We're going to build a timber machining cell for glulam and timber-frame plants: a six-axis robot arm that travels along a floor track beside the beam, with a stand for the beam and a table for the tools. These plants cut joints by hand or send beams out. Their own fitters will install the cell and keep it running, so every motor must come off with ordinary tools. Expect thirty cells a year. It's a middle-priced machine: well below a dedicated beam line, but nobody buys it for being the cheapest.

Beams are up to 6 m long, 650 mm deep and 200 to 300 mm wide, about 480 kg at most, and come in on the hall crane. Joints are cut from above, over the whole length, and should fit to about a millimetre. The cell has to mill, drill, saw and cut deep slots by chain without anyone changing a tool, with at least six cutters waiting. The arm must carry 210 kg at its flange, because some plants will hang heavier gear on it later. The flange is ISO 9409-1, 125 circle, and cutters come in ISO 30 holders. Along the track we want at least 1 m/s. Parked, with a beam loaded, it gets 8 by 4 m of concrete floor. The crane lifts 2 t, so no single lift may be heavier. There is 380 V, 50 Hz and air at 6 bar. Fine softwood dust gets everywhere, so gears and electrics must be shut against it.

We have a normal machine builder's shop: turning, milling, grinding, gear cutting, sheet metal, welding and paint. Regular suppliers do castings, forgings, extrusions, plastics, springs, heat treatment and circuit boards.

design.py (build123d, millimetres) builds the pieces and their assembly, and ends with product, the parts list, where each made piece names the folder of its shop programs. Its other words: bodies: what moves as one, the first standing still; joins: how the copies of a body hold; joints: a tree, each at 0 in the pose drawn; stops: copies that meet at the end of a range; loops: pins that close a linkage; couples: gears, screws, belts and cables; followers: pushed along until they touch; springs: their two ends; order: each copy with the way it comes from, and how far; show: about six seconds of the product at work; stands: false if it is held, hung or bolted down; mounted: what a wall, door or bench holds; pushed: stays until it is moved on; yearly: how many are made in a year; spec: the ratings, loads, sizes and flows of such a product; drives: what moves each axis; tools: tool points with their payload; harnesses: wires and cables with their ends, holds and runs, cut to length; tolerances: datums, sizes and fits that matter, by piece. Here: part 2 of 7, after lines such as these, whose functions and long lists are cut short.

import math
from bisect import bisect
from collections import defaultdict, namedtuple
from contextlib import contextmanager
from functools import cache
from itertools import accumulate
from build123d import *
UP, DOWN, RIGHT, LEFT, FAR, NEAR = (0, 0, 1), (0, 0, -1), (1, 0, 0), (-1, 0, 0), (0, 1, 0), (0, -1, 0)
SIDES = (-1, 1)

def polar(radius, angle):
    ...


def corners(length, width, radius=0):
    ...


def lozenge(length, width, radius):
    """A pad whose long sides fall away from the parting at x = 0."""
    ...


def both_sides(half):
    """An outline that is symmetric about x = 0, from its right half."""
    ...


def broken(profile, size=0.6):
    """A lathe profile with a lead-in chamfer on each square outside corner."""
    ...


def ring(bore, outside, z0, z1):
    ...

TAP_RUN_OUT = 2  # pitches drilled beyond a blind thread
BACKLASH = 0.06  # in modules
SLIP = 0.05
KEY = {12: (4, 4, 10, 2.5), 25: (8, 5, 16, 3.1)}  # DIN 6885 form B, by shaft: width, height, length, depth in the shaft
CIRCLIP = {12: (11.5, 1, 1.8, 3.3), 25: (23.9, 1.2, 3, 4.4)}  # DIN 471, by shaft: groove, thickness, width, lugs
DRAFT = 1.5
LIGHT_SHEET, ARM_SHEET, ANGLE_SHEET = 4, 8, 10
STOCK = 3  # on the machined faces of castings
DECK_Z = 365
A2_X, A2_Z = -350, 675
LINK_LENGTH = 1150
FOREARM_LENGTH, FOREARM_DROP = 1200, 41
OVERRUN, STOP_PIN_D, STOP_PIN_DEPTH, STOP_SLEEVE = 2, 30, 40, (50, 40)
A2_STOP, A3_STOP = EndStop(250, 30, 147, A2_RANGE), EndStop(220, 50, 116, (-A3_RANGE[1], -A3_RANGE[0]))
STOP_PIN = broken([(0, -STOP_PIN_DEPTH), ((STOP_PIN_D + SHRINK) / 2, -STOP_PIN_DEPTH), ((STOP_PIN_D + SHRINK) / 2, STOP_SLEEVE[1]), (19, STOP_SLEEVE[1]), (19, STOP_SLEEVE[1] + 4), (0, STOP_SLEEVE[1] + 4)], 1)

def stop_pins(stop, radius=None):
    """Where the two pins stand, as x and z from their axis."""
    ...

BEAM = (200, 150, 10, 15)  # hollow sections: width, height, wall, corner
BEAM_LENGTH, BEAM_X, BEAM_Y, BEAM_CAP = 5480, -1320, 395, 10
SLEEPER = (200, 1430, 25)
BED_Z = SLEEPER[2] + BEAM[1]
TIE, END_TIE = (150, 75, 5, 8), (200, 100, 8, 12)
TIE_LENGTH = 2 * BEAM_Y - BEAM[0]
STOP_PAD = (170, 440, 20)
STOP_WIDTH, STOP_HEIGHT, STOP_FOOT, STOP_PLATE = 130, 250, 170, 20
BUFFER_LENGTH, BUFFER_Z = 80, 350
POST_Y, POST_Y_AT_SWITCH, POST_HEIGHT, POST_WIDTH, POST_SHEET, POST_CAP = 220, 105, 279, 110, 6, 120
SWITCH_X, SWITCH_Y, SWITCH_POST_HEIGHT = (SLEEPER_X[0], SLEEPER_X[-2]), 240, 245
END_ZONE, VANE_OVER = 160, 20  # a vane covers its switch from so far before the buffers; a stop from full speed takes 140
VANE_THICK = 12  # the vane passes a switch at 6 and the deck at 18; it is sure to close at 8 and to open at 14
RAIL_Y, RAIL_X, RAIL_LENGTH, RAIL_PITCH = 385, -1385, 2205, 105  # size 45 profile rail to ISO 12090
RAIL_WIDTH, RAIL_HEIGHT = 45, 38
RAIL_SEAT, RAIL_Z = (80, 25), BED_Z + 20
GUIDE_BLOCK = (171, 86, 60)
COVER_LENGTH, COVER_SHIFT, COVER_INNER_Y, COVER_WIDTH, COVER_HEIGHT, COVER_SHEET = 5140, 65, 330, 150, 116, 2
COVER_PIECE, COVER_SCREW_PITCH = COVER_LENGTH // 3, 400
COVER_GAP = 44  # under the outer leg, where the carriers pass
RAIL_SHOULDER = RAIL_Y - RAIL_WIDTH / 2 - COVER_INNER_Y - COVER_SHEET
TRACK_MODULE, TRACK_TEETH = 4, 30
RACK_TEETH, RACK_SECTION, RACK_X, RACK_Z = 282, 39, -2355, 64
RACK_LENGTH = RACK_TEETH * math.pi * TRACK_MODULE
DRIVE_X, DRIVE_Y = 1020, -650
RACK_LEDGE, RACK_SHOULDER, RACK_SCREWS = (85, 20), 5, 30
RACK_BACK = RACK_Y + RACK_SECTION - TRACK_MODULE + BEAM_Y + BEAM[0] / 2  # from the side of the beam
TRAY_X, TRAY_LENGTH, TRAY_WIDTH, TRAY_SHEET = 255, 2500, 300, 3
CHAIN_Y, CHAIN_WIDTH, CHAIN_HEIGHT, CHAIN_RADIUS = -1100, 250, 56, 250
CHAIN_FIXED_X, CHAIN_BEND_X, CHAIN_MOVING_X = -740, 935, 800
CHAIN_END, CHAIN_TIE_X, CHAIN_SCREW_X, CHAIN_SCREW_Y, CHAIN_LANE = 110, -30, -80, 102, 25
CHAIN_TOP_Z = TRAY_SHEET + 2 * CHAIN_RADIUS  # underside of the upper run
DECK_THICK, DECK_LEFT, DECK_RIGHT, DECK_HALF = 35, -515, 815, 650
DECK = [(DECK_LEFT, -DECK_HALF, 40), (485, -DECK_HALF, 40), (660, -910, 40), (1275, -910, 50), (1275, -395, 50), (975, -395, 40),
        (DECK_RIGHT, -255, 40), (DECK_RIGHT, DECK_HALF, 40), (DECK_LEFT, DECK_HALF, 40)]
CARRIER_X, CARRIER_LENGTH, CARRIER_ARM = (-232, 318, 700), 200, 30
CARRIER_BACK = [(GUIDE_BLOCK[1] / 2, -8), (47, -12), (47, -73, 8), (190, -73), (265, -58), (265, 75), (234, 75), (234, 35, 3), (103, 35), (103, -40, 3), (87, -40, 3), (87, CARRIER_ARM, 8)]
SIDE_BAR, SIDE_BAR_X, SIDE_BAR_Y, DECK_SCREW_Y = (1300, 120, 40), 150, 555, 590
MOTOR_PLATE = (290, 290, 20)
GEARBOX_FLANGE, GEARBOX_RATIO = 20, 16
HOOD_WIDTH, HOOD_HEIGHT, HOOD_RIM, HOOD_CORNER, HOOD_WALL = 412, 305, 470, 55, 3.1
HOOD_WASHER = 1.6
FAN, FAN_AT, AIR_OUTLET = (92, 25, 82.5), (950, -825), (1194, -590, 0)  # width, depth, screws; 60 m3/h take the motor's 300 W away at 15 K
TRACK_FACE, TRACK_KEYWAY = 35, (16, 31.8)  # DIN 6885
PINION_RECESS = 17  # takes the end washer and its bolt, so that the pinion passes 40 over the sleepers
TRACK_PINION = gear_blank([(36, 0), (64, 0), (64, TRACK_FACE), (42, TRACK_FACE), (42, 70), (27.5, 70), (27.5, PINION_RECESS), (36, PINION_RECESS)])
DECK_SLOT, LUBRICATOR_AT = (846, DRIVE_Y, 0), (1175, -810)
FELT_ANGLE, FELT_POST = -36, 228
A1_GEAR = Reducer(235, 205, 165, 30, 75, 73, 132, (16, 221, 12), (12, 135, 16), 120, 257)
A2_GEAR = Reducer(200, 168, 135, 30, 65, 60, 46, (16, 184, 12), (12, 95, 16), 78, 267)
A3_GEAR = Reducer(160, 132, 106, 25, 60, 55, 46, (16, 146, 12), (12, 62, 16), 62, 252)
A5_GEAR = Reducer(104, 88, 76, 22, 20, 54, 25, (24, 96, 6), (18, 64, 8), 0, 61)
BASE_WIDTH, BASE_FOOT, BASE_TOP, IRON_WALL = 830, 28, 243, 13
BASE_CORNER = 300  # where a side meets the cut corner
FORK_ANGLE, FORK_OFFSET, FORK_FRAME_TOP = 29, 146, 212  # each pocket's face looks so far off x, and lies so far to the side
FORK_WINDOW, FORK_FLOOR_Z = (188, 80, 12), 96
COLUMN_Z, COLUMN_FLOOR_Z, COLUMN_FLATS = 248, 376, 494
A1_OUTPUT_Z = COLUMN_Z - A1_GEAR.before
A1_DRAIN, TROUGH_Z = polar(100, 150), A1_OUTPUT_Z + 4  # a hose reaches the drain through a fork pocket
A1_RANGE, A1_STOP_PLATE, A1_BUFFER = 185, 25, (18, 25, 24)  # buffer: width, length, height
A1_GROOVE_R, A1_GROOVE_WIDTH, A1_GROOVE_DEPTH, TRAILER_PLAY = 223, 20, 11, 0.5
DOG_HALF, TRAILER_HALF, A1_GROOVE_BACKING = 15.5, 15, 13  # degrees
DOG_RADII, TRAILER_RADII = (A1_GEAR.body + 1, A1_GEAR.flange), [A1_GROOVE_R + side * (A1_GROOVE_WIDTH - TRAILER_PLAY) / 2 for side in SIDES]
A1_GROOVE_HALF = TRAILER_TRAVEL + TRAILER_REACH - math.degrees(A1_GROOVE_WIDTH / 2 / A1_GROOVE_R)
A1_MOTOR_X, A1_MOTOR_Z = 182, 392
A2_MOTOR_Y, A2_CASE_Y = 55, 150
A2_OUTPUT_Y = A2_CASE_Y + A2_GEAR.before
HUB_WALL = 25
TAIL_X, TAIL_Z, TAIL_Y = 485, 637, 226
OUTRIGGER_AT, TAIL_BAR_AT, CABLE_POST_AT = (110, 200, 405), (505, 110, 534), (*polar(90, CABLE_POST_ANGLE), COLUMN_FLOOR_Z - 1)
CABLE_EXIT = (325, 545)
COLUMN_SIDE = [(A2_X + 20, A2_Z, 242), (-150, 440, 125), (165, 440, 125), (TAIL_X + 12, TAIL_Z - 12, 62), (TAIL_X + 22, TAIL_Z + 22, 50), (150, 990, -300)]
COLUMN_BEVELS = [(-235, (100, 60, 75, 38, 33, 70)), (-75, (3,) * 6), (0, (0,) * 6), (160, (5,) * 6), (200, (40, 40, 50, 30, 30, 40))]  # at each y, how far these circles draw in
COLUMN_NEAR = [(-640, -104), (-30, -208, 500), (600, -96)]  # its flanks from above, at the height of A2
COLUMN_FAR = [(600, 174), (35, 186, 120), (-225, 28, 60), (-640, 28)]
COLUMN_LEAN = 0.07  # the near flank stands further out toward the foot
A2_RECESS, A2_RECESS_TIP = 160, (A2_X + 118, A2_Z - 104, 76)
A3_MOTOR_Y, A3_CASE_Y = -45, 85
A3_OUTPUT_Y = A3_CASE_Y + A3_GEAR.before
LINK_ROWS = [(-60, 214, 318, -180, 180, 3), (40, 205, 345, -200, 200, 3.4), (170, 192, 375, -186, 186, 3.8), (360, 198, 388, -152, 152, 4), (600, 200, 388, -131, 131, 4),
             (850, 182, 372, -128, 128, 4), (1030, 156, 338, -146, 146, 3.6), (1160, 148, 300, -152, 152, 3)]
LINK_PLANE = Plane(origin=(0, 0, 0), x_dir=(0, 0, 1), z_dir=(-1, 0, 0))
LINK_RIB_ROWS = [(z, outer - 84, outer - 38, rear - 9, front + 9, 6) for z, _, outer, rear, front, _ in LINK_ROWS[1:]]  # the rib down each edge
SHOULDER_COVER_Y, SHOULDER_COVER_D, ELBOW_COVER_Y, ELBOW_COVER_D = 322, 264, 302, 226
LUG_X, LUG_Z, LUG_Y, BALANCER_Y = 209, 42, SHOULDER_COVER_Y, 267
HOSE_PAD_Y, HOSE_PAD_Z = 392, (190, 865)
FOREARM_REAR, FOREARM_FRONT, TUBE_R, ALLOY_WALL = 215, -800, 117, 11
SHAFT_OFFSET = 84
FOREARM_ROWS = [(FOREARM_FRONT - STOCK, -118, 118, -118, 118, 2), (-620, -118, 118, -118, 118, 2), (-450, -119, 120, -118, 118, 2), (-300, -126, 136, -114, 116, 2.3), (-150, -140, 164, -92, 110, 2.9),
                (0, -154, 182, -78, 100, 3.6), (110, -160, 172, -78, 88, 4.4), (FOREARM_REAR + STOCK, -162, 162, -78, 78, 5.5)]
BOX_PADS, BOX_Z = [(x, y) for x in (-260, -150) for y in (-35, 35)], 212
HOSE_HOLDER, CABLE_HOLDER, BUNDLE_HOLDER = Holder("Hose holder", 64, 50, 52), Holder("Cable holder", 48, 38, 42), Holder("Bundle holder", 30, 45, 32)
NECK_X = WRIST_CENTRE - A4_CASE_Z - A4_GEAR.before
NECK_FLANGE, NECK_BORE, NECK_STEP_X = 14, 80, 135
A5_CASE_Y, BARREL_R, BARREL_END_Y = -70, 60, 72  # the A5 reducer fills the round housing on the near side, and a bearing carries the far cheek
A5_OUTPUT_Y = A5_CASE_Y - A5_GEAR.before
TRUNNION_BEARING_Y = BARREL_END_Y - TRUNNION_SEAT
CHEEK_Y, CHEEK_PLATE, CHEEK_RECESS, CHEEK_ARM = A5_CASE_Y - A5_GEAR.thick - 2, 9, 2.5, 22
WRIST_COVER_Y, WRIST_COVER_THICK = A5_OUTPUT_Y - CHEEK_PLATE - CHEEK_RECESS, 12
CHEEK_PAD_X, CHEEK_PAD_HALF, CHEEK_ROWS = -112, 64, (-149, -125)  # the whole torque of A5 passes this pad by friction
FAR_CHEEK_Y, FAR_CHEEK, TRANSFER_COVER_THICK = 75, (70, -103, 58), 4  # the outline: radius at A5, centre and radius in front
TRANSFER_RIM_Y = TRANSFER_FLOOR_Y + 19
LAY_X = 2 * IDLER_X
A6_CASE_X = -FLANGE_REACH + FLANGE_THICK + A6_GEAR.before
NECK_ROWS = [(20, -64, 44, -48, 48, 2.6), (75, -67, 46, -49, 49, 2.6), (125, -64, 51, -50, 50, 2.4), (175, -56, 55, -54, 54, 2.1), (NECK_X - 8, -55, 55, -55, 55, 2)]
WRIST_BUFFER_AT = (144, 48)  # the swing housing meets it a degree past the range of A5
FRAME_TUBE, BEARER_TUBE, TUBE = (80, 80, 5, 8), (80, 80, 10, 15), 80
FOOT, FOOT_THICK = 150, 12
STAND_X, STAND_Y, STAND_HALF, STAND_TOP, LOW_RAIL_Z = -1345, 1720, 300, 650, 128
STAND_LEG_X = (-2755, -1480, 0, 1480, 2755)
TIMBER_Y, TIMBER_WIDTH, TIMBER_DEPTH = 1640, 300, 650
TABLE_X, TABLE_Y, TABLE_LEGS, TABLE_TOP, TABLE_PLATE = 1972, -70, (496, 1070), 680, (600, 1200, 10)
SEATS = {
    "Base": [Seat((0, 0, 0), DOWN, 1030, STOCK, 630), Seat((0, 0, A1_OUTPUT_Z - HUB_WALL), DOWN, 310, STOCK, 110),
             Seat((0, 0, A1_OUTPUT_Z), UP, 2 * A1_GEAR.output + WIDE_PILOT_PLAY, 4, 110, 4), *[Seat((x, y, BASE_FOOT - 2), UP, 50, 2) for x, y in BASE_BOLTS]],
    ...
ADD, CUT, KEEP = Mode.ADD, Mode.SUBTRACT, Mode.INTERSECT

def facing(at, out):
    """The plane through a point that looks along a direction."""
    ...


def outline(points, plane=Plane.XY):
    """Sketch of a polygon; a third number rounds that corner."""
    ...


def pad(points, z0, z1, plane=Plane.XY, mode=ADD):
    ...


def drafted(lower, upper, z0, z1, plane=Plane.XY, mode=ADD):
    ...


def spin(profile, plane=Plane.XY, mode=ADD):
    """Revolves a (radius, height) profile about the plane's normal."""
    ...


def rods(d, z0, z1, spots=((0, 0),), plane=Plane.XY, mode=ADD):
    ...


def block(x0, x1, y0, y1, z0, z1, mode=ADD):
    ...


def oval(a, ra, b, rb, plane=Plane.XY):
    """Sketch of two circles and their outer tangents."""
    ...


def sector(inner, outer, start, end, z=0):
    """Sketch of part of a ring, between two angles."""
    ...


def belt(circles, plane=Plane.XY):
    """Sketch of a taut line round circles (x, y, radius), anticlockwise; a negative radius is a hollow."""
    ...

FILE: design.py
def folded(path, thickness, radius):
    """Section of a bent strip: the metal lies to the left of the path; radius is inside each bend."""
    points, near, far = [Vector(*p) for p in path], [], []
    ways = [(b - a).normalized() for a, b in zip(points, points[1:])]
    for p, a, b in zip(points, [ways[0], *ways], [*ways, ways[-1]]):
        turn = a.cross(b).Z
        q = p + Vector(-a.Y - b.Y, a.X + b.X) * (thickness / (1 + a.dot(b)))
        radii = (0, 0) if abs(turn) < 1e-6 else (radius + thickness, radius) if turn > 0 else (radius, radius + thickness)
        near.append((p.X, p.Y, radii[0]))
        far.append((q.X, q.Y, radii[1]))
    return near + far[::-1]


def box_tube(size, length):
    """Hollow section along x."""
    width, height, wall, radius = size
    pad(corners(width, height, radius), -length / 2, length / 2, Plane.YZ)
    pad(corners(width - 2 * wall, height - 2 * wall, radius - wall), -length / 2, length / 2, Plane.YZ, CUT)


def involute_teeth(module, teeth, z0, z1, mode=ADD):
    """Spur gear of 20 degrees pressure angle, with a tooth on +x."""
    pitch = module * teeth / 2
    base, root, tip = pitch * math.cos(math.radians(20)), pitch - 1.25 * module, pitch + module
    roll = lambda r: math.tan(math.acos(min(base / r, 1))) - math.acos(min(base / r, 1))
    half = lambda r: math.degrees((math.pi * module / 2 - BACKLASH * module) / (2 * pitch) + roll(pitch) - roll(r))
    low = max(base, root)
    foot = half(low) + math.degrees(0.25 * (low - root) / root)
    with BuildSketch(Plane.XY.offset(z0)) as sketch:
        edges = []
        for k in range(teeth):
            at = 360 * k / teeth
            for side in (-1, 1):
                edges.append(Edge.make_three_point_arc(*[polar(r, at + side * half(r)) for r in (low, (low + tip) / 2, tip)]))
                if low > root:
                    edges.append(Edge.make_line(polar(root, at + side * foot), polar(low, at + side * half(low))))
            edges.append(Edge.make_line(polar(tip, at - half(tip)), polar(tip, at + half(tip))))
            edges.append(Edge.make_line(polar(root, at + foot), polar(root, at + 360 / teeth - foot)))
        add(Face(Wire.combine(edges)[0]))
    extrude(sketch.sketch, z1 - z0, dir=(0, 0, 1), mode=mode)


def gear_on(blank, module, teeth, z0, z1):
    """A turned blank whose rim is hobbed."""
    involute_teeth(module, teeth, z0, z1)
    under_root = module * (teeth / 2 - 1.5)
    rods(2 * under_root - 1, z0, z1, mode=CUT)
    spin([(min(r, under_root), z) for r, z in blank if r < module * teeth / 2 or z in (z0, z1)])


def hub_keyway(d):
    """Width of a hub's keyway, and how far it reaches from the axis."""
    width, height, _, depth = KEY[d]
    return width, d / 2 - depth + height + 0.3


def broach(keyway, z0, z1):
    block(0, keyway[1], -keyway[0] / 2, keyway[0] / 2, z0, z1, CUT)


def clip_groove(d, z):
    """Root diameter and flanks of the groove for a circlip that begins at z."""
    return CIRCLIP[d][0], z - 0.05, z + CIRCLIP[d][1] + 0.05


def groove(root, z0, z1):
    spin(ring(root, root + 20, z0, z1), mode=CUT)


def fitted_key(d, z):
    width, height, length, depth = KEY[d]
    block(d / 2 - depth, d / 2 - depth + height, -width / 2, width / 2, z, z + length)


def mitre_teeth(module, teeth, face, bore, seat, back, hub):
    """Keyed mitre gear, with the apex of its pitch cone at the origin and a tooth on +x. Its Zerol teeth are drawn straight"""
    pitch, lean = module * teeth / 2, math.sqrt(0.5)
    toe = 1 - face * lean / pitch
    flank = [(-1.5, 0.93), (-0.6, 0.88), (0, 0.73), (0.5, 0.53), (1, 0.27)]  # height and half thickness, in modules
    heel = [Vector(pitch + h * module * lean, w * module, pitch - h * module * lean) for h, w in [*flank, *((h, -w) for h, w in flank[::-1])]]
    tooth = Solid.make_loft([Wire.make_polygon(heel), Wire.make_polygon([p * toe for p in heel])], ruled=True)
    r, z = pitch - 1.25 * module * lean, pitch + 1.25 * module * lean
    front, rear = toe - 0.02, 1.02
    boss = [(0.76 * bore, back), (0.76 * bore, hub)] if hub > back else []
    spin(broken([(bore / 2, seat), (bore / 2 + 5, seat), (bore / 2 + 5.8, z * front), (r * front, z * front), (r * rear, z * rear), (r * rear, back), *boss, (bore / 2, hub)], 0.3))
    broach(hub_keyway(bore), 0, hub)
    with PolarLocations(0, teeth):
        add(tooth)


def machine(name):
    """Cuts the piece's milled seats, then its share of each hole series. Threads are plain, at the major diameter."""
    for seat in SEATS.get(name, ()):
        r = seat.d / 2
        lead_in = [(r, seat.mouth - 0.6), (r + 0.6, seat.mouth), (r, seat.mouth + 0.01)] if seat.mouth else []
        spin([(0, 0), (r, 0), *lead_in, (r, seat.depth + 0.1), (0, seat.depth + 0.1)], facing(seat.at, seat.out), CUT)
    stages = [[], [], []]
    for hole in HOLES.get(name, {}).values():
        start = Plane(origin=Vector(hole.at) - Vector(hole.way) * hole.above, z_dir=hole.way)
        beyond = 0.01 if max(map(abs, hole.way)) < 0.99 else 0  # so that a slanted hole breaks through
        stages[hole.kind == "sink"].append(Solid.make_cylinder(hole.d / 2, hole.above + hole.depth + beyond, start))
        if hole.kind == "tap":
            stages[2].append(Solid.make_cylinder((hole.d - hole.pitch) / 2, hole.above + hole.depth + TAP_RUN_OUT * hole.pitch, start))
    for cutters in stages:
        if cutters:
            add(cutters, mode=CUT, clean=False)


# ---------------------------------------------------------------- sculpted bodies

def loft_section(x, y0, y1, z0, z1, power, slope):
    """Superellipse across x, widest at z = 0, where the mould parts; both halves lean in by the draft."""
    y, half, edges = (y0 + y1) / 2, (y1 - y0) / 2, []
    for high in (z1, z0):
        lean = min(slope * abs(high), 0.6 * half)
        turns = [k * math.pi / 400 for k in range(401)]
        rise = [abs(math.sin(t)) ** (2 / power) if 0 < k < 400 else 0 for k, t in enumerate(turns)]
        fine = [(x, y + (half - lean * r) * math.copysign(abs(math.cos(t)) ** (2 / power), math.cos(t)), high * r) for t, r in zip(turns, rise)]
        run = [0, *accumulate(math.dist(a, b) for a, b in zip(fine, fine[1:]))]
        spots = [(bisect(run, s := run[-1] * k / 12) - 1, s) for k in range(1, 12)]
        between = [Vector(fine[i]) + (Vector(fine[i + 1]) - Vector(fine[i])) * ((s - run[i]) / (run[i + 1] - run[i])) for i, s in spots]
        ways = [Vector(0, -lean, way * high).normalized() * (run[-1] / 12) for way in (1, -1)]
        edges.append(Edge.make_spline([Vector(fine[0]), *between, Vector(fine[-1])], ways, parameters=list(range(13)), scale=False))
    return Wire(edges)


def even_rows(rows, count=16):
    """Rows at even steps, on curves that pass through the given ones and never overshoot them."""
    steps = [math.hypot(b[0] - a[0], max(abs(v - u) for u, v in zip(a[1:5], b[1:5]))) for a, b in zip(rows, rows[1:])]
    rates = [[(v - u) / h for u, v in zip(a, b)] for a, b, h in zip(rows, rows[1:], steps)]
    slopes = [rates[0], *([2 * p * q / (p + q) if p * q > 0 else 0 for p, q in zip(a, b)] for a, b in zip(rates, rates[1:])), rates[-1]]
    out = []
    for i in range(count):
        s, k = i * sum(steps) / (count - 1), 0
        while k < len(steps) - 1 and s > steps[k]:
            s, k = s - steps[k], k + 1
        t, h = s / steps[k], steps[k]
        out.append([(1 + 2 * t) * (1 - t) ** 2 * a + t * (1 - t) ** 2 * h * p + t * t * (3 - 2 * t) * b + t * t * (t - 1) * h * q
                    for a, b, p, q in zip(rows[k], rows[k + 1], slopes[k], slopes[k + 1])])
    return out


def sculpted(rows, plane, wall=0):
    """A smooth solid along the plane's x through rows (x, y0, y1, z0, z1, fullness); with a wall, the room inside it."""
    if wall:
        near = [(rows[max(k - 1, 0)], rows[min(k + 1, len(rows) - 1)]) for k in range(len(rows))]
        rows = [[r[0], *(r[i] + wall * math.hypot(1, (b[i] - a[i]) / (b[0] - a[0])) * (1 if i % 2 else -1) for i in range(1, 5)), r[5]] for r, (a, b) in zip(rows, near)]
    return Solid.make_loft([plane * loft_section(*row, math.tan(math.radians(DRAFT))) for row in even_rows(rows)])

# ---------------------------------------------------------------- the arm's castings: skin, core prints, core, then the machined piece

def fork_pockets():
    """On the floor, for each pocket: x looks out of its face, and y = 0 is its middle."""
    x, y = polar(FORK_OFFSET, FORK_ANGLE + 90)
    a, b = polar(1, FORK_ANGLE)
    return [Plane(origin=(sx * x, sy * y, 0), x_dir=(sx * a, sy * b, 0)) for sx in SIDES for sy in SIDES]


def tongue(x0, x1, width, radius):
    return [(x0, -width / 2), (x1, -width / 2, radius), (x1, width / 2, radius), (x0, width / 2)]


def fork_housing(x, y, waist_x, waist_y, radius):
    return both_sides([(x, -y, radius), (waist_x, -waist_y, radius), (waist_x, waist_y, radius), (x, y, radius)])


@cache
def base_skin():
    cut = BASE_WIDTH / 2 - BASE_CORNER
    foot = lambda w: both_sides([(w - cut, -w, 30), (w, cut - w, 30), (w, -240, 30), (w - 28, -190, 60), (w - 12, 0, 600), (w - 28, 190, 60), (w, 240, 30), (w, w - cut, 30), (w - cut, w, 30)])
    with BuildPart() as skin:
        drafted(foot(BASE_WIDTH / 2), foot(BASE_WIDTH / 2 - 2), -STOCK, BASE_FOOT)
        spin([(0, 5), (384, 5), (266, 196, 40), (256, BASE_TOP, 4), (243, BASE_TOP, 4), (240, 200), (0, 200)])
        drafted(fork_housing(196, 408, 312, 200, 8), fork_housing(96, 362, 196, 182, 8), 20, FORK_FRAME_TOP - 16)
        for pocket in fork_pockets():  # the raised frames
            drafted(tongue(200, 387, 228, 5), tongue(232, 273, 218, 5), 20, FORK_FRAME_TOP, pocket)
        spin([(0, TROUGH_Z), (238, TROUGH_Z, 8), (241, 220), (0, 220)], mode=CUT)
        half = A1_GROOVE_HALF + A1_GROOVE_BACKING  # pad for the trailing stop's groove
        loft([sector(A1_GEAR.body + 3 + lean, 246, lean / 4 - half, half - lean / 4, TROUGH_Z + z) for z, lean in ((-1, 0), (A1_GROOVE_DEPTH, 0.5))], ruled=True)
    return skin.part


@cache
def base_prints():
    with BuildPart() as prints:
        spin([(0, -50), (318, -50), (322, -STOCK), (0, -STOCK)])
        spin([(0, 170), (62, 170), (60, 230), (0, 230)])
        for pocket in fork_pockets():
            drafted(tongue(250, 378, 206, 10), tongue(256, 350, 198, 10), 22, FORK_FLOOR_Z + FORK_WINDOW[1] + 10, pocket)
        drafted(tongue(270, 400, 190, 10), tongue(295, 375, 182, 10), 22, 142)
    return prints.part


@cache
def base_core():
    with BuildPart() as core:
        ceiling = A1_OUTPUT_Z - HUB_WALL - STOCK
        drafted(fork_housing(184, 391, 292, 196, 12), fork_housing(109, 357, 206, 182, 12), 30, 162)
        rods(400, ceiling, 200, mode=CUT)  # the hub
        spin([(0, -40), (316, -40), (320, 24), (356, 24, 5), (269, 164, 8), (190, 164, 8), (172, ceiling, 8), (62.5, ceiling), (61, 200), (0, 200)])
        for side in SIDES:  # the pockets' roofs and floors
            pad([(x, side * y, 10) for x, y in both_sides([(128, 280), (90, 348)])], 150, 182)
            pad([(x, side * y) for x, y in both_sides([(100, 190), (170, 135), (400, 135), (400, 420)])], FORK_FLOOR_Z - IRON_WALL - 2, FORK_FLOOR_Z - 2, mode=CUT)
        for pocket in fork_pockets():
            pad(corners(*FORK_WINDOW), 252, 346, Plane(origin=pocket.origin + Vector(0, 0, FORK_FLOOR_Z + FORK_WINDOW[1] / 2), x_dir=pocket.y_dir, z_dir=pocket.x_dir))
        pad(corners(170, 84, 20), 250, 372, Plane(origin=(0, 0, 82), x_dir=FAR, z_dir=RIGHT))  # cable way
    return core.part


def a1_groove():
    with BuildSketch(Plane.XY.offset(TROUGH_Z)) as groove:
        SlotArc(Edge.make_circle(A1_GROOVE_R, start_angle=-A1_GROOVE_HALF, end_angle=A1_GROOVE_HALF), A1_GROOVE_WIDTH)
    return groove.sketch


def make_base():
    with BuildPart() as base:
        add(base_skin())
        add(base_core(), mode=CUT)
        extrude(a1_groove(), A1_GROOVE_DEPTH, dir=UP, mode=CUT)
        machine("Base")
    return base.part


def make_stop_dog():
    with BuildPart() as dog:
        extrude(sector(*DOG_RADII, -DOG_HALF, DOG_HALF), A1_STOP_PLATE, dir=UP)
        machine("Stop dog")
    return dog.part


def make_trailing_stop():
    with BuildPart() as stop:
        extrude(sector(*TRAILER_RADII, -TRAILER_HALF, TRAILER_HALF), A1_STOP_PLATE, dir=UP)
    return stop.part


def make_trailing_buffer():
    width, length, height = A1_BUFFER
    with BuildPart() as buffer:
        pad(both_sides([(width / 2, 0), (width / 2, length - width / 2)]), A1_STOP_PLATE - height, A1_STOP_PLATE)
        rods(width, A1_STOP_PLATE - height, A1_STOP_PLATE, [(0, length - width / 2)])
    return buffer.part


SHOULDER_AXIS, TAIL_AXIS = facing((A2_X, 0, A2_Z), FAR), facing((TAIL_X, 0, TAIL_Z), FAR)


def stop_bosses(stop, x, z):
    """Two ribs along a joint's barrel, which carry its stop pins."""
    for pin, root in zip(stop_pins(stop), stop_pins(stop, stop.radius - 55)):
        loft([oval(pin, r, root, r, Plane.XZ.shift_origin((x, 0, z)).offset(-y)) for y, r in ((-12, 30), (0, 31), (stop.face_y, 28))], ruled=True)


@cache
def column_body(wall=0):
    """The bevelled wedge from shoulder to tail; with a wall, the room inside it."""
    plan = lambda z: [*((x, y + wall + COLUMN_LEAN * (z - A2_Z), *r) for x, y, *r in COLUMN_NEAR), *((x, y - wall, *r) for x, y, *r in COLUMN_FAR)]
    with BuildPart() as wedge:
        loft([belt([(x, z, r - less - wall) for (x, z, r), less in zip(COLUMN_SIDE, bevel)], Plane.XZ.offset(-y)) for y, bevel in COLUMN_BEVELS], ruled=True)
        drafted(plan(COLUMN_Z), plan(1000), COLUMN_Z, 1000, mode=KEEP)
        spin([(0, 330 + wall), (208, 330 + wall), (430, 420 + wall), (700, 440 + wall), (700, 1000), (0, 1000)], mode=KEEP)  # it grows out of the collar
    return wedge.part


@cache
def column_skin():
    with BuildPart() as skin:
        add(column_body())
        spin([(0, COLUMN_Z - STOCK), (255, COLUMN_Z - STOCK), (255, 292, 10), (238, 312, 20), (228, 372, 16), (0, 372)])
        spin([(0, 335), (136, 376, 14), (136, 435), (0, 435)], Plane(origin=(A1_MOTOR_X, 0, 0)))
        spin([(0, 10), (213, 10), (205, A2_CASE_Y + STOCK), (0, A2_CASE_Y + STOCK)], SHOULDER_AXIS)
        spin([(0, 150), (54, 150), (50, TAIL_Y + STOCK), (0, TAIL_Y + STOCK)], TAIL_AXIS)
        gauge_boss = lambda lean: both_sides([(60 - lean, -56), (40 - lean, 0, 8)])
        loft([outline(gauge_boss(lean), Plane(origin=(A2_X + 25, y, A2_Z + 274), x_dir=RIGHT, z_dir=NEAR)) for y, lean in ((-34, 1), (0, 0), (28, 1))], ruled=True)
        stop_bosses(A2_STOP, A2_X, A2_Z)
        block(-700, 700, -COLUMN_FLATS / 2, COLUMN_FLATS / 2, 0, 1000, KEEP)  # it lies on these flats to be bored
        spin([(0, -45), (30, -45, 8), (32, 0), (30, 45, 8), (0, 45)], facing((-240, 0, 292), FAR))  # lug for an optional A1 stop
        spin([(0, 120), (52, 120), (46, OUTRIGGER_AT[1] + STOCK), (0, OUTRIGGER_AT[1] + STOCK)], facing((OUTRIGGER_AT[0], 0, OUTRIGGER_AT[2]), FAR))
        drafted(corners(38, 62, 6), corners(33, 57, 6), 0, 130, Plane(origin=(TAIL_BAR_AT[0], 0, TAIL_BAR_AT[2] + 26), x_dir=RIGHT, z_dir=FAR))
        spin([(0, A2_MOTOR_Y + 25), (162, A2_MOTOR_Y + 25, 2), (165, 160), (0, 160)], SHOULDER_AXIS, CUT)
        spin([(0, -150), (47, -150), (41, -55, 12), (0, -55)], TAIL_AXIS, CUT)
    return skin.part


@cache
def column_prints():
    with BuildPart() as prints:
        spin([(0, 190), (201, 190), (201, COLUMN_Z + 24), (209, COLUMN_Z + 29), (209, 353, 6), (0, 353)])
        rods(122, 340, 420)
        rods(60, 340, 420, [(A1_MOTOR_X, 0)])
        for x, r in ((25, 121), (272, 110)):  # the mill's tool holder circles in the wide part
            extrude(oval((x, 0), r, (195, 0), 143, Plane.XY.offset(560)), 280, dir=UP)
        rods(32, 130, 270, plane=TAIL_AXIS)
        loft([oval((A2_X, A2_Z), A2_RECESS - less, A2_RECESS_TIP[:2], A2_RECESS_TIP[2] - less, Plane.XZ.offset(y)) for y, less in ((40, 0), (270, 8))])
        spin([(0, 120), (42, 120), (38, 235), (0, 235)], facing((CABLE_EXIT[0], 0, CABLE_EXIT[1]), FAR))
    return prints.part


@cache
def column_core():
    with BuildPart() as core:
        add(column_body(IRON_WALL))
        spin([(0, -10), (195, -10), (192, A2_MOTOR_Y - STOCK, 6), (0, A2_MOTOR_Y - STOCK)], SHOULDER_AXIS)
        block(-600, 600, -300, 300, 200, COLUMN_FLOOR_Z, CUT)
        block(-130, IRON_WALL - 130, -300, 300, 600, 1000, CUT)  # web between the two motors' pockets
        spin([(0, 360), (132, 360), (128, A1_MOTOR_Z + STOCK), (0, A1_MOTOR_Z + STOCK)], Plane(origin=(A1_MOTOR_X, 0, 0)), CUT)
        spin([(0, -200), (63, -200), (54, -42, 14), (0, -42)], TAIL_AXIS, CUT)
        spin([(0, 134), (64, 134, 6), (66, 300), (0, 300)], TAIL_AXIS, CUT)
        add(column_prints())
    return core.part


def make_column():
    with BuildPart() as column:
        add(column_skin())
        add(column_core(), mode=CUT)
        machine("Column")
    return column.part


LOWER_HUB, UPPER_HUB = facing((0, 0, 0), FAR), facing((0, 0, LINK_LENGTH), FAR)


@cache
def link_arm_skin():
    with BuildPart() as skin:
        add(sculpted(LINK_ROWS, LINK_PLANE))
        add(sculpted(LINK_RIB_ROWS, LINK_PLANE))
        spin([(0, A2_CASE_Y + 5), (217, A2_CASE_Y + 5, 4), (217, 262, 50), (152, SHOULDER_COVER_Y + STOCK, 20), (0, SHOULDER_COVER_Y + STOCK)], LOWER_HUB)
        spin([(0, A3_CASE_Y + 5), (176, A3_CASE_Y + 5, 4), (176, 160, 20), (166, 190, 40), (162, ELBOW_COVER_Y + STOCK, 45), (0, ELBOW_COVER_Y + STOCK)], UPPER_HUB)
        lug = extrude(oval((LUG_X, -LUG_Z), 48, (20, -20), 85, LOWER_HUB.offset(205)), LUG_Y + STOCK - 205, dir=FAR, mode=Mode.PRIVATE)
        add(lug.fillet(10, lug.edges().filter_by(Plane.XZ)))
        for z in HOSE_PAD_Z:
            drafted(lozenge(170, 70, 22), lozenge(132, 48, 15), 345, HOSE_PAD_Y + STOCK, facing((0, 0, z), FAR))
        for stop, z, y0, y1 in ((A2_STOP, 0, A2_CASE_Y + 8, 212), (A3_STOP, LINK_LENGTH, A3_STOP.face_y + 4, 182)):
            tip, root = z - stop.radius - 20, z - stop.radius + 55
            loft([outline([(y0 + lean, tip + lean, 6), (y1 - lean, tip + lean, 6), (y1 - lean, root), (y0 + lean, root)], Plane.YZ.offset(x)) for x, lean in ((-stop.lug, 1.5), (0, 0), (stop.lug, 1.5))], ruled=True)
        drafted(corners(400, 42, 6), corners(410, 50, 6), 142, 280, facing((0, BALANCER_Y, -45), RIGHT), CUT)  # fork for the balancer's eye
    return skin.part


@cache
def link_arm_prints():
    with BuildPart() as prints:
        for hub, gear, case_y, opening in ((LOWER_HUB, A2_GEAR, A2_CASE_Y, 112), (UPPER_HUB, A3_GEAR, A3_CASE_Y, 94)):
            face = case_y + gear.before
            spin([(0, case_y - 40), (gear.flange + 4, case_y - 40), (gear.flange + 4, face - 4, 6), (56, face - 4), (50, face + 2), (0, face + 2)], hub)
            spin([(0, -2), (45, -2), (50, STOCK), (opening, STOCK), (opening, 200), (0, 200)], hub.offset(face + HUB_WALL))
        rods(44, 140, 240, plane=facing((0, 0, 735), FAR))  # core vent
    return prints.part


@cache
def link_arm_core():
    with BuildPart() as core:
        add(sculpted(LINK_ROWS, LINK_PLANE, IRON_WALL))
        add(sculpted(LINK_RIB_ROWS, LINK_PLANE, IRON_WALL))
        spin([(0, 225), (203, 225), (203, 256, 20), (146, 310), (0, 310)], LOWER_HUB)
        spin([(0, 160), (152, 160), (149, 291, 32), (0, 291)], UPPER_HUB)
        rods(436, 100, A2_OUTPUT_Y + HUB_WALL + STOCK, plane=LOWER_HUB, mode=CUT)
        rods(354, 50, A3_OUTPUT_Y + HUB_WALL + STOCK, plane=UPPER_HUB, mode=CUT)
        rods(SHOULDER_COVER_D + 22, SHOULDER_COVER_Y - 18, 420, plane=LOWER_HUB, mode=CUT)
        rods(ELBOW_COVER_D + 22, ELBOW_COVER_Y - 18, 420, plane=UPPER_HUB, mode=CUT)
        block(128, 300, 200, 304, -260, 172, CUT)
        for z in HOSE_PAD_Z:
            rods(30, HOSE_PAD_Y - 32, 420, [(side * HOSE_HOLDER.screws, 0) for side in SIDES], facing((0, 0, z), FAR), CUT)
        add(link_arm_prints())
    return core.part


def make_link_arm():
    with BuildPart() as link:
        add(link_arm_skin())
        add(link_arm_core(), mode=CUT)
        machine("Link arm")
    return link.part


def make_stop_pin():
    with BuildPart() as pin:
        spin(STOP_PIN)
    return pin.part


def make_stop_sleeve():
    with BuildPart() as sleeve:
        spin(broken(ring(STOP_PIN_D, STOP_SLEEVE[0], 0, STOP_SLEEVE[1]), 1))
    return sleeve.part


ELBOW_AXIS, FOREARM_AXIS = facing((0, 0, FOREARM_DROP), FAR), facing((0, 0, 0), RIGHT)


@cache
def forearm_skin():
    with BuildPart() as skin:
        add(sculpted(FOREARM_ROWS, Plane.XZ))
        spin([(0, -92), (140, -92, 10), (162, -40, 30), (168, 0), (165, A3_CASE_Y + STOCK), (0, A3_CASE_Y + STOCK)], ELBOW_AXIS)
        for x, _ in BOX_PADS[::2]:
            loft([outline(corners(36 - lean, 96, 4), facing((x, y, BOX_Z - 48), FAR)) for y, lean in ((-52, 4), (0, 0), (52, 4))], ruled=True)
        loft([outline([(-300 + lean, -105), (-185, -205 + lean, 12), (-150 - lean, -125)], Plane.XZ.offset(y)) for y, lean in ((-16, 2), (0, 0), (16, 2))], ruled=True)  # lug for an optional A3 stop
        stop_bosses(A3_STOP, 0, FOREARM_DROP)
        spin([(0, -130), (131, -130), (127, A3_MOTOR_Y - STOCK), (0, A3_MOTOR_Y - STOCK)], ELBOW_AXIS, CUT)
        block(-900, 300, 1 - TUBE_R, TUBE_R - 1, -300, 300, KEEP)  # it lies on these flats to be bored
    return skin.part


@cache
def forearm_prints():
    with BuildPart() as prints:
        rods(188, FOREARM_FRONT - 80, FOREARM_FRONT + 60, plane=FOREARM_AXIS)
        rods(102, FOREARM_REAR - 40, FOREARM_REAR + 60, [(side * SHAFT_OFFSET, 0) for side in SIDES], FOREARM_AXIS)
        spin([(0, 15), (129, 15), (126, 130), (0, 130)], ELBOW_AXIS)
        spin([(0, 80), (24, 80), (22, 150), (0, 150)], facing((-250, 0, 40), NEAR))  # way out for the A6 leads
    return prints.part


@cache
def forearm_core():
    with BuildPart() as core:
        add(sculpted(FOREARM_ROWS, Plane.XZ, ALLOY_WALL))
        block(FOREARM_FRONT + 32, FOREARM_REAR - 18, -200, 200, -250, 250, KEEP)
        spin([(0, -30), (148, -30), (154, 0), (152, 48, 6), (0, 48)], ELBOW_AXIS)
        spin([(0, -140), (142, -140), (139, A3_MOTOR_Y + 22, 8), (0, A3_MOTOR_Y + 22)], ELBOW_AXIS, CUT)
        spin([(0, 50), (166, 50), (200, 76), (200, 140), (0, 140)], ELBOW_AXIS, CUT)
        rods(54, -140, STOP_PIN_DEPTH + 10 - A3_STOP.face_y, [(x, FOREARM_DROP + z) for x, z in stop_pins(A3_STOP)], Plane.XZ, CUT)
        add(forearm_prints())
    return core.part


def make_forearm():
    with BuildPart() as forearm:
        add(forearm_skin())
        add(forearm_core(), mode=CUT)
        machine("Forearm")
    return forearm.part


PITCH_AXIS, HAND_AXIS = facing((0, 0, 0), FAR), facing((0, 0, 0), LEFT)


@cache
def wrist_body_skin():
    with BuildPart() as skin:
        add(sculpted(NECK_ROWS, Plane.XY))
        spin([(0, A5_CASE_Y - STOCK), (A5_GEAR.flange, A5_CASE_Y - STOCK), (A5_GEAR.flange, -54, 4), (95, -41, 8), (BARREL_R, -28, 14), (BARREL_R - 3, BARREL_END_Y + STOCK), (0, BARREL_END_Y + STOCK)], PITCH_AXIS)
        spin([(0, -64), (20, -64, 4), (26, 0), (20, 64, 4), (0, 64)], Plane(origin=(0, 10, 0)))  # bosses for the oil plugs
        rods(146, NECK_X - NECK_FLANGE, NECK_X + STOCK, plane=FOREARM_AXIS)
        for side in SIDES:
            spin([(0, 0), (12, 0, 2), (16, 8), (0, 8)], facing((WRIST_BUFFER_AT[0], 0, side * WRIST_BUFFER_AT[1]), (0, 0, side)), CUT)
    return skin.part


@cache
def wrist_body_prints():
    with BuildPart() as prints:
        spin([(0, -115), (84, -115), (84, -52, 3), (44, -52, 4), (44, TRUNNION_BEARING_Y - 9, 6), (33, TRUNNION_BEARING_Y - 5), (33, 115), (0, 115)], PITCH_AXIS)
        spin([(0, 0), (41, 0), (41, NECK_STEP_X + 2), (37, NECK_STEP_X + 10), (37, NECK_X + 45), (0, NECK_X + 45)], FOREARM_AXIS)
    return prints.part


def make_wrist_body():
    with BuildPart() as wrist:
        add(wrist_body_skin())
        add(wrist_body_prints(), mode=CUT)
        machine("Wrist body")
    return wrist.part


def far_cheek(less, plane=Plane.XY):
    radius, front_x, front_radius = FAR_CHEEK
    return oval((0, 0), radius - less, (front_x, 0), front_radius - less, plane)

@cache
def swing_housing_skin():
    with BuildPart() as skin:
        loft([far_cheek(less, PITCH_AXIS.offset(y)) for y, less in ((FAR_CHEEK_Y, 6), (FAR_CHEEK_Y + 6, 0), (TRANSFER_RIM_Y - 8, 0), (TRANSFER_RIM_Y + STOCK, 5))], ruled=True)
        spin([(0, 94), (30, 94, 6), (84, 130, 14), (85, STOCK - A6_CASE_X), (0, STOCK - A6_CASE_X)], HAND_AXIS)
        spin([(0, -4), (33, -4, 14), (33, 62, 10), (44, FAR_CHEEK_Y + 3), (0, FAR_CHEEK_Y + 3)], facing((LAY_X, 0, 0), FAR))
        loft([outline([(A6_CASE_X - STOCK, CHEEK_Y - STOCK, 3), (CHEEK_PAD_X - lean, CHEEK_Y - STOCK, 3), (CHEEK_PAD_X - lean, -58), (-126, -40), (A6_CASE_X - STOCK, -40)], Plane.XY.offset(z))
              for z, lean in ((-CHEEK_PAD_HALF, 1.5), (0, 0), (CHEEK_PAD_HALF, 1.5))], ruled=True)  # pad for the near cheek
    return skin.part


@cache
def swing_housing_prints():
    with BuildPart() as prints:
        spin([(0, 101), (28, 101), (58, 126, 8), (58, 240), (0, 240)], HAND_AXIS)
        rods(64, 31, 90, plane=facing((LAY_X, 0, 0), FAR), mode=CUT)
        rods(49, 6, 31, plane=facing((LAY_X, 0, 0), FAR))
        rods(40, 20, 150, plane=facing((LAY_X, 0, 0), FAR))
    return prints.part


def make_swing_housing():
    with BuildPart() as swing:
        add(swing_housing_skin())
        add(swing_housing_prints(), mode=CUT)
        machine("Swing housing")
    return swing.part


@cache
def swing_cheek_skin():
    with BuildPart() as skin:
        rim, face = CHEEK_Y + STOCK, WRIST_COVER_Y - STOCK
        pad([(-20, 80), (A6_CASE_X, CHEEK_PAD_HALF, 13), (A6_CASE_X - 2, 0, 100), (A6_CASE_X, -CHEEK_PAD_HALF, 13), (-20, -80)], CHEEK_Y - CHEEK_ARM, rim, PITCH_AXIS)
        chamfer(skin.edges().group_by(Axis.Y)[0], 2)
        spin([(0, face), (A5_GEAR.flange - 2, face), (A5_GEAR.flange, rim), (0, rim)], PITCH_AXIS)
    return skin.part


@cache
def swing_cheek_prints():
    with BuildPart() as prints:
        spin([(0, A5_OUTPUT_Y + 4), (A5_GEAR.body + 3, A5_OUTPUT_Y + 4, 3), (A5_GEAR.body + 5, CHEEK_Y + 50), (0, CHEEK_Y + 50)], PITCH_AXIS)
    return prints.part


def make_swing_cheek():
    with BuildPart() as cheek:
        add(swing_cheek_skin())
        add(swing_cheek_prints(), mode=CUT)
        machine("Swing cheek")
    return cheek.part


# ---------------------------------------------------------------- track

def make_side_beam():
    with BuildPart() as beam:
        box_tube(BEAM, BEAM_LENGTH)
        machine("Side beam")
    return beam.part


def make_beam_cap():
    with BuildPart() as cap:
        pad(corners(*BEAM[:2], 4), 0, BEAM_CAP)
        rods(30, 0, BEAM_CAP, [(side * 50, 0) for side in SIDES], mode=CUT)
    return cap.part


def make_sleeper():
    with BuildPart() as sleeper:
        pad(corners(*SLEEPER[:2]), 0, SLEEPER[2])
        machine("Sleeper")
    return sleeper.part


def make_cross_tie():
    with BuildPart() as tie:
        box_tube(TIE, TIE_LENGTH)
    return tie.part


def make_end_tie():
    with BuildPart() as tie:
        box_tube(END_TIE, TIE_LENGTH)
    return tie.part


def make_stop_pad():
    with BuildPart() as stop_pad:
        pad(corners(*STOP_PAD[:2], 10), 0, STOP_PAD[2])
        machine("Stop pad")
    return stop_pad.part


def make_stop_foot():
    with BuildPart() as foot:
        pad([(0, -STOP_WIDTH / 2), (STOP_FOOT, -STOP_WIDTH / 2, 30), (STOP_FOOT, STOP_WIDTH / 2, 30), (0, STOP_WIDTH / 2)], 0, STOP_PLATE)
        machine("Stop foot")
    return foot.part


def make_stop_face():
    with BuildPart() as face:
        pad([(STOP_PLATE, -STOP_WIDTH / 2), (STOP_HEIGHT, -STOP_WIDTH / 2, 35), (STOP_HEIGHT, STOP_WIDTH / 2, 35), (STOP_PLATE, STOP_WIDTH / 2)], 0, STOP_PLATE)
        machine("Stop face")
    return face.part


def make_stop_gusset():
    with BuildPart() as gusset:
        pad([(0, 0), (140, 0), (140, 20), (20, 205), (0, 205)], 0, STOP_PLATE)
    return gusset.part


def make_buffer():
    with BuildPart() as buffer:
        spin([(0, -18), (6, -18), (6, 0), (37, 0), (37, 12), (24, BUFFER_LENGTH, 14), (0, BUFFER_LENGTH)])
    return buffer.part


def make_post():
    with BuildPart() as post:
        pad(folded([(-62, 0), (POST_SHEET / 2, 0), (POST_SHEET / 2, POST_HEIGHT)], POST_SHEET, 14), -POST_WIDTH / 2, POST_WIDTH / 2, Plane.YZ)
        machine("Post")
    return post.part


def make_post_cap():
    with BuildPart() as cap:
        pad(corners(POST_CAP, POST_CAP, 3), 0, POST_SHEET)
    return cap.part


def make_switch_post():
    with BuildPart() as post:
        pad(folded([(-50, 0), (0, 0), (0, SWITCH_POST_HEIGHT - POST_SHEET), (55, SWITCH_POST_HEIGHT - POST_SHEET)], POST_SHEET, 14), -35, 35, Plane.YZ)
        machine("Switch post")
    return post.part


def make_limit_switch():
    with BuildPart() as switch:
        pad(corners(68, 40, 4), 0, 6)
        pad(corners(40, 40, 4), 6, 42)
        rods(12, 20, 32, plane=facing((0, 0, 24), LEFT))
        machine("Limit switch")
    return switch.part


def make_rail_seat():
    with BuildPart() as seat:
        block(-RAIL_LENGTH / 2, RAIL_LENGTH / 2, 0, RAIL_SEAT[0], 0, RAIL_SEAT[1])
        block(-RAIL_LENGTH / 2, RAIL_LENGTH / 2, RAIL_SHOULDER, RAIL_SEAT[0], RAIL_Z - BED_Z, RAIL_SEAT[1], CUT)
        machine("Rail seat")
    return seat.part


def rail_section(play):
    half = RAIL_WIDTH / 2 + play
    return both_sides([(half - 1, 0), (half, 1), (half, 12), (half - 6, 18), (half - 6, 22), (half, 28), (half, 34), (half - 4, RAIL_HEIGHT + play)])


def make_rail():
    with BuildPart() as rail:
        pad(rail_section(0), -RAIL_LENGTH / 2, RAIL_LENGTH / 2, Plane.YZ)
        machine("Rail")
    return rail.part


def make_guide_block():
    with BuildPart() as guide_block:
        length, width, height = GUIDE_BLOCK
        block(-length / 2 + 20, length / 2 - 20, -width / 2, width / 2, 9.5, height)
        block(-length / 2, length / 2, 1 - width / 2, width / 2 - 1, 9.5, height - 2)
        rods(10, length / 2, length / 2 + 12, plane=facing((0, 0, 49), LEFT))
        pad(rail_section(SLIP), -length / 2, length / 2, Plane.YZ, CUT)
        machine("Guide block")
    return guide_block.part


def make_rail_cover():  # three lengths a side, for the press brake
    with BuildPart() as cover:
        pad(folded([(COVER_WIDTH, COVER_GAP), (COVER_WIDTH, COVER_HEIGHT), (0, COVER_HEIGHT), (0, 1)], COVER_SHEET, 2), -COVER_PIECE / 2, COVER_PIECE / 2, Plane.YZ)
        machine("Rail cover")
    return cover.part


def make_cover_frame():
    with BuildPart() as frame:
        pad(both_sides([(45, 85, 4), (45, 0), (80, 0), (80, COVER_HEIGHT + 5, 4)]), 0, 8)
    return frame.part


def make_end_plate():
    with BuildPart() as plate:
        pad(folded([(-36, 0), (0, 0), (0, COVER_HEIGHT + 8)], LIGHT_SHEET, 5), -85, 85, Plane.YZ)
        machine("End plate")
    return plate.part


def make_rack_ledge():
    with BuildPart() as ledge:
        block(0, RACK_LENGTH / 2, -RACK_LEDGE[0], 0, -RACK_LEDGE[1], RACK_SHOULDER)
        block(0, RACK_LENGTH / 2, -RACK_LEDGE[0], RACK_BACK, 0, RACK_SHOULDER, CUT)
        machine("Rack ledge")
    return ledge.part


def make_rack():  # drawn as one length
    with BuildPart() as rack:
        pitch, slope = math.pi * TRACK_MODULE, math.tan(math.radians(20)) * TRACK_MODULE
        tooth = [(pitch / 4 - 1.25 * slope, 1.25 * TRACK_MODULE), (pitch / 4 + slope, -TRACK_MODULE), (0.75 * pitch - slope, -TRACK_MODULE), (0.75 * pitch + 1.25 * slope, 1.25 * TRACK_MODULE)]
        back = RACK_SECTION - TRACK_MODULE
        pad([(0, back), (0, 1.25 * TRACK_MODULE), *[(k * pitch + x, y) for k in range(RACK_TEETH) for x, y in tooth], (RACK_LENGTH, 1.25 * TRACK_MODULE), (RACK_LENGTH, back)], 0, RACK_SECTION)
        machine("Rack")
    return rack.part


def make_rack_guard():
    with BuildPart() as guard:
        block(0, RACK_LENGTH, -3, 47, 0, 3)
        machine("Rack guard")
    return guard.part


def make_chain_tray():
    with BuildPart() as tray:
        half = TRAY_WIDTH / 2
        pad(folded([(-half, 26), (-half, 0), (half, 0), (half, 26)], TRAY_SHEET, 3), -TRAY_LENGTH / 2, TRAY_LENGTH / 2, Plane.YZ)
        rods(14, 0, TRAY_SHEET, corners(TRAY_LENGTH - 90, 200), mode=CUT)
        machine("Chain tray")
    return tray.part


def make_energy_chain():
    with BuildPart() as chain:
        for wall, mode in ((0, ADD), (4, CUT)):
            low, high, radius = wall, 2 * CHAIN_RADIUS + CHAIN_HEIGHT - wall, CHAIN_RADIUS + CHAIN_HEIGHT / 2 - wall
            depth, middle = CHAIN_HEIGHT - 2 * wall, CHAIN_RADIUS + CHAIN_HEIGHT / 2
            with BuildSketch(Plane.XZ):
                with BuildLine():
                    Polyline((0, low + depth), (CHAIN_FIXED_X - CHAIN_BEND_X, low + depth), (CHAIN_FIXED_X - CHAIN_BEND_X, low), (0, low))
                    ThreePointArc((0, low), (radius, middle), (0, high))
                    Polyline((0, high), (CHAIN_MOVING_X - CHAIN_BEND_X, high), (CHAIN_MOVING_X - CHAIN_BEND_X, high - depth), (0, high - depth))
                    ThreePointArc((0, high - depth), (radius - depth, middle), (0, low + depth))
                make_face()
            extrude(amount=CHAIN_WIDTH / 2 - 3 * wall, both=True, mode=mode)
    return chain.part


def make_chain_end():
    with BuildPart() as end:
        pad([(0, 0), (0, CHAIN_HEIGHT), (-25, CHAIN_HEIGHT), (-CHAIN_END, 14), (-CHAIN_END, 0)], -CHAIN_WIDTH / 2, CHAIN_WIDTH / 2, Plane.XZ)
        block(-CHAIN_END, 0, 12 - CHAIN_WIDTH / 2, CHAIN_WIDTH / 2 - 12, 7, CHAIN_HEIGHT, CUT)
        for k in range(-4, 5):  # slots for the cable ties
            block(CHAIN_TIE_X - 8, CHAIN_TIE_X + 8, CHAIN_LANE * k - 6, CHAIN_LANE * k + 6, 0, 7, CUT)
        block(CHAIN_TIE_X - 8, CHAIN_TIE_X + 8, -4 * CHAIN_LANE, 4 * CHAIN_LANE, 0, 4, CUT)
        machine("Chain end")
    return end.part


# ---------------------------------------------------------------- carriage

def carrier_profile(stock=0):
    """The guide block lies against a seat and a shoulder, which are cut with stock for milling."""
    half = GUIDE_BLOCK[1] / 2
    seat = [(half - stock, -stock, stock), (half - stock, CARRIER_BACK[0][1])] if stock else [(half, 0)]
    pad([(-half, CARRIER_ARM), (-half, -stock), *seat, *CARRIER_BACK], -CARRIER_LENGTH / 2, CARRIER_LENGTH / 2, Plane.YZ)


def make_carrier():  # reaches under the cover to its guide block
    with BuildPart() as carrier:
        carrier_profile()
        machine("Carrier")
    return carrier.part


def make_side_bar():
    with BuildPart() as side_bar:
        pad(corners(*SIDE_BAR[:2]), -SIDE_BAR[2], 0)
        machine("Side bar")
    return side_bar.part


def deck_plate(stock=0):
    faces = -DECK_THICK - stock, stock
    pad(DECK, *faces)
    rods(200, *faces, [(DRIVE_X, DRIVE_Y - 8)], mode=CUT)
    pad(corners(48, 90, 22), *faces, Plane(origin=DECK_SLOT), CUT)  # way for the track motor's cables
    rods(FAN[0] - 4, *faces, [FAN_AT], mode=CUT)  # the hood's air comes in here
    pad(corners(44, 150, 20), *faces, Plane(origin=AIR_OUTLET), CUT)  # and leaves here


def make_deck():
    with BuildPart() as deck:
        deck_plate()
        machine("Deck")
    return deck.part


def make_filter_fan():
    with BuildPart() as fan:
        width, depth, _ = FAN
        pad(corners(width, width, 5), 0, depth)
        rods(width - 4, 0, depth - 2, mode=CUT)
        rods(36, 2, depth)
        for k in range(7):
            pad(corners(2, 20), 16, width / 2 - 5, Plane(Rot(0, 0, 360 * k / 7) * facing((0, 0, 12), RIGHT).location * Rot(0, 0, 35)))
        rods(width - 2, depth, depth + 8)  # filter mat in its guard
        machine("Filter fan")
    return fan.part


def make_edge_grommet():
    with BuildPart() as grommet:
        pad(corners(48, 90, 22), -DECK_THICK, 0)
        for z in (-DECK_THICK - 2, 0):
            pad(corners(50, 92, 23), z, z + 2)
        pad(corners(43, 85, 19.5), -DECK_THICK - 2, 2, mode=CUT)
    return grommet.part


def make_long_lifting_pad():
    with BuildPart() as long_lifting_pad:
        pad(corners(120, 80, 8), 0, 15)
        machine("Long lifting pad")
    return long_lifting_pad.part


def make_short_lifting_pad():
    with BuildPart() as short_lifting_pad:
        pad(corners(84, 80, 8), 0, 15)
        machine("Short lifting pad")
    return short_lifting_pad.part


def make_switch_vane():
    with BuildPart() as vane:
        pad(corners(END_ZONE + VANE_OVER, 40), -VANE_THICK, 0)
    return vane.part


def make_jack_block():
    with BuildPart() as jack_block:
        pad(corners(20, 35), 0, 30)
        machine("Jack block")
    return jack_block.part


def make_motor_plate():
    with BuildPart() as plate:
        pad(corners(*MOTOR_PLATE[:2], 20), 0, MOTOR_PLATE[2])
        machine("Motor plate")
    return plate.part


def make_track_gearbox():
    with BuildPart() as gearbox:
        spin(broken([(65.03, GEARBOX_FLANGE), (135, GEARBOX_FLANGE), (135, 0), (89.97, 0), (89.97, -195), (60, -205), (60, -245), (27.55, -245), (27.55, -150), (72, -150), (72, -70), (22, -70), (22, 14), (65.03, 14)]))
        machine("Track gearbox")
    return gearbox.part


def make_track_gearbox_output():
    with BuildPart() as output:
        spin(broken([(0, PINION_RECESS - 319), (27.48, PINION_RECESS - 319), (27.48, -250), (35, -250), (35, -245.5), (27.48, -245.5), (27.48, -149), (70, -149), (70, -80), (22, -80), (22, -120), (0, -120)]))
        block(20, 31.5, -8, 8, PINION_RECESS - 318, -251)
        machine("Track gearbox output")
    return output.part


def make_track_gearbox_input():
    return input_gear("Track gearbox input", 135)


def make_track_pinion():
    with BuildPart() as pinion:
        gear_on(TRACK_PINION, TRACK_MODULE, TRACK_TEETH, 0, TRACK_FACE)
        broach(TRACK_KEYWAY, 0, 70)
    return pinion.part


def make_end_washer():
    with BuildPart() as washer:
        spin(broken(ring(17.5, 70, 0, 6)))
    return washer.part


def make_felt_pinion_post():
    with BuildPart() as post:
        rods(25, -FELT_POST, 0)
        machine("Felt pinion post")
    return post.part


def make_felt_pinion_axle():
    with BuildPart() as axle:
        spin([(0, -14), (5, -14), (5, 0), (12, 0), (12, 3), (6, 3), (6, 33.2), (12, 33.2), (12, 48), (0, 48)])
    return axle.part


def make_felt_pinion():
    with BuildPart() as pinion:
        involute_teeth(TRACK_MODULE, TRACK_TEETH, 3.1, 33.1)
        rods(12.1, 0, 40, mode=CUT)
    return pinion.part


def make_lubricator():
    with BuildPart() as lubricator:
        pad(corners(90, 100, 6), -165, 0)
        machine("Lubricator")
    return lubricator.part


def hood_shape(wall):
    """The hood's outside, or with its wall the tool that it is drawn over."""
    with BuildPart() as shape:
        drafted(corners(HOOD_WIDTH - 2 * wall, HOOD_WIDTH - 2 * wall, HOOD_CORNER - wall), corners(HOOD_WIDTH - 16 - 2 * wall, HOOD_WIDTH - 16 - 2 * wall, HOOD_CORNER - 8 - wall), 0, HOOD_HEIGHT - wall)
        fillet(shape.edges().group_by(Axis.Z)[-1], 8 - wall)
    return shape.part


def make_hood():
    with BuildPart() as hood:
        add(hood_shape(0))
        pad(corners(HOOD_RIM, HOOD_RIM), 0, HOOD_WALL)
        add(hood_shape(HOOD_WALL), mode=CUT)
        machine("Hood")
    return hood.part


def make_hood_washer():
    with BuildPart() as washer:
        spin(ring(6.4, 18, 0, HOOD_WASHER))
    return washer.part


def make_chain_bracket():
    with BuildPart() as bracket:
        rise = CHAIN_TOP_Z - DECK_Z - ARM_SHEET
        pad(folded([(-385, rise), (0, rise), (0, 0), (90, 0)], ARM_SHEET, 10), -55, 55, Plane.YZ)
        machine("Chain bracket")
    return bracket.part


# ---------------------------------------------------------------- beam stand and tool table

def make_foot():
    with BuildPart() as foot:
        pad(corners(FOOT, FOOT, 35), 0, FOOT_THICK)
        rods(14, 0, FOOT_THICK, [(0, 0), *corners(106, 106)], mode=CUT)
    return foot.part


def make_stand_leg():
    with BuildPart() as leg:
        box_tube(FRAME_TUBE, STAND_TOP - TUBE - FOOT_THICK)
    return leg.part


def make_stand_top_rail():
    with BuildPart() as rail:
        box_tube(FRAME_TUBE, 2 * STAND_LEG_X[-1] + TUBE)
    return rail.part


def make_stand_outer_rail():
    with BuildPart() as rail:
        box_tube(FRAME_TUBE, STAND_LEG_X[4] - STAND_LEG_X[3] - TUBE)
    return rail.part


def make_stand_inner_rail():
    with BuildPart() as rail:
        box_tube(FRAME_TUBE, STAND_LEG_X[3] - TUBE)
    return rail.part


def make_stand_rung():
    with BuildPart() as rung:
        box_tube(FRAME_TUBE, 2 * STAND_HALF - TUBE)
    return rung.part


def make_stand_bearer():
    with BuildPart() as bearer:
        box_tube(BEARER_TUBE, 2 * STAND_HALF - TUBE)
        machine("Stand bearer")
    return bearer.part


def make_tube_cap():
    with BuildPart() as cap:
        pad(corners(TUBE - 2, TUBE - 2, 7), 0, 3)
    return cap.part


def make_locator():
    with BuildPart() as locator:
        pad(folded([(-105, 0), (0, 0), (0, 112)], ANGLE_SHEET, 12), -100, 100, Plane.YZ)
        pad(both_sides([(100, -5), (100, 112, 25)]), -5, 110, Plane.XZ, KEEP)
    return locator.part


def make_locator_gusset():
    with BuildPart() as gusset:
        pad([(14, 0), (80, 0), (80, 10), (10, 80), (0, 80), (0, 14)], 0, 10)
    return gusset.part


def make_timber_clamp():
    with BuildPart() as clamp:
        pad(folded([(-108, 0), (0, 0), (0, 130)], ANGLE_SHEET, 12), -40, 40, Plane.YZ)
        pad(both_sides([(40, -5), (40, 40), (32, 130, 12)]), -5, 115, Plane.XZ, KEEP)
        machine("Timber clamp")
    return clamp.part


def make_clamp_gusset():
    with BuildPart() as gusset:
        pad([(14, 0), (90, 0), (90, 10), (10, 108), (0, 108), (0, 14)], 0, ARM_SHEET)
    return gusset.part


def make_thrust_pad():
    with BuildPart() as thrust_pad:
        spin(broken([(0, -10), (20, -10), (20, 0), (6, 0), (6, -8), (0, -8)]))
    return thrust_pad.part


def make_timber():
    with BuildPart() as timber:
        half, top = TIMBER_WIDTH / 2, TIMBER_DEPTH
        with BuildSketch(Plane.XZ):
            with BuildLine():
                Polyline((-1250, top), (-2790, top), (-3027, 520), (-3027, 0), (3003, 0), (3003, 410), (2385, top), (2295, top), (2340, 545), (2012, 545), (2057, top), (955, top))
                ThreePointArc((955, top), (400, 575), (-125, 385))
                Spline((-125, 385), (-330, 515), (-680, 605), (-1250, top))
            make_face()
        extrude(amount=half, both=True)
        for side in SIDES:
            pad([(-2790, side * half), (-2790, side * 110), (-3027, side * 88), (-3027, side * half)], 0, top, mode=CUT)
        block(-2632, -1938, -65, 65, top - 250, top, CUT)
        extrude(oval((1460, 0), 85, (1780, 0), 85, Plane.XY.offset(top - 200)), 200, mode=CUT)
    return timber.part


def make_table_leg():
    with BuildPart() as leg:
        box_tube(FRAME_TUBE, TABLE_TOP - FOOT_THICK)
    return leg.part


def make_table_long_rail():
    with BuildPart() as rail:
        box_tube(FRAME_TUBE, TABLE_LEGS[1] - TUBE)
    return rail.part


def make_table_short_rail():
    with BuildPart() as rail:
        box_tube(FRAME_TUBE, TABLE_LEGS[0] - TUBE)
    return rail.part


def make_table_top():
    with BuildPart() as top:
        pad(corners(*TABLE_PLATE[:2], 20), 0, TABLE_PLATE[2])
        machine("Table top")
    return top.part
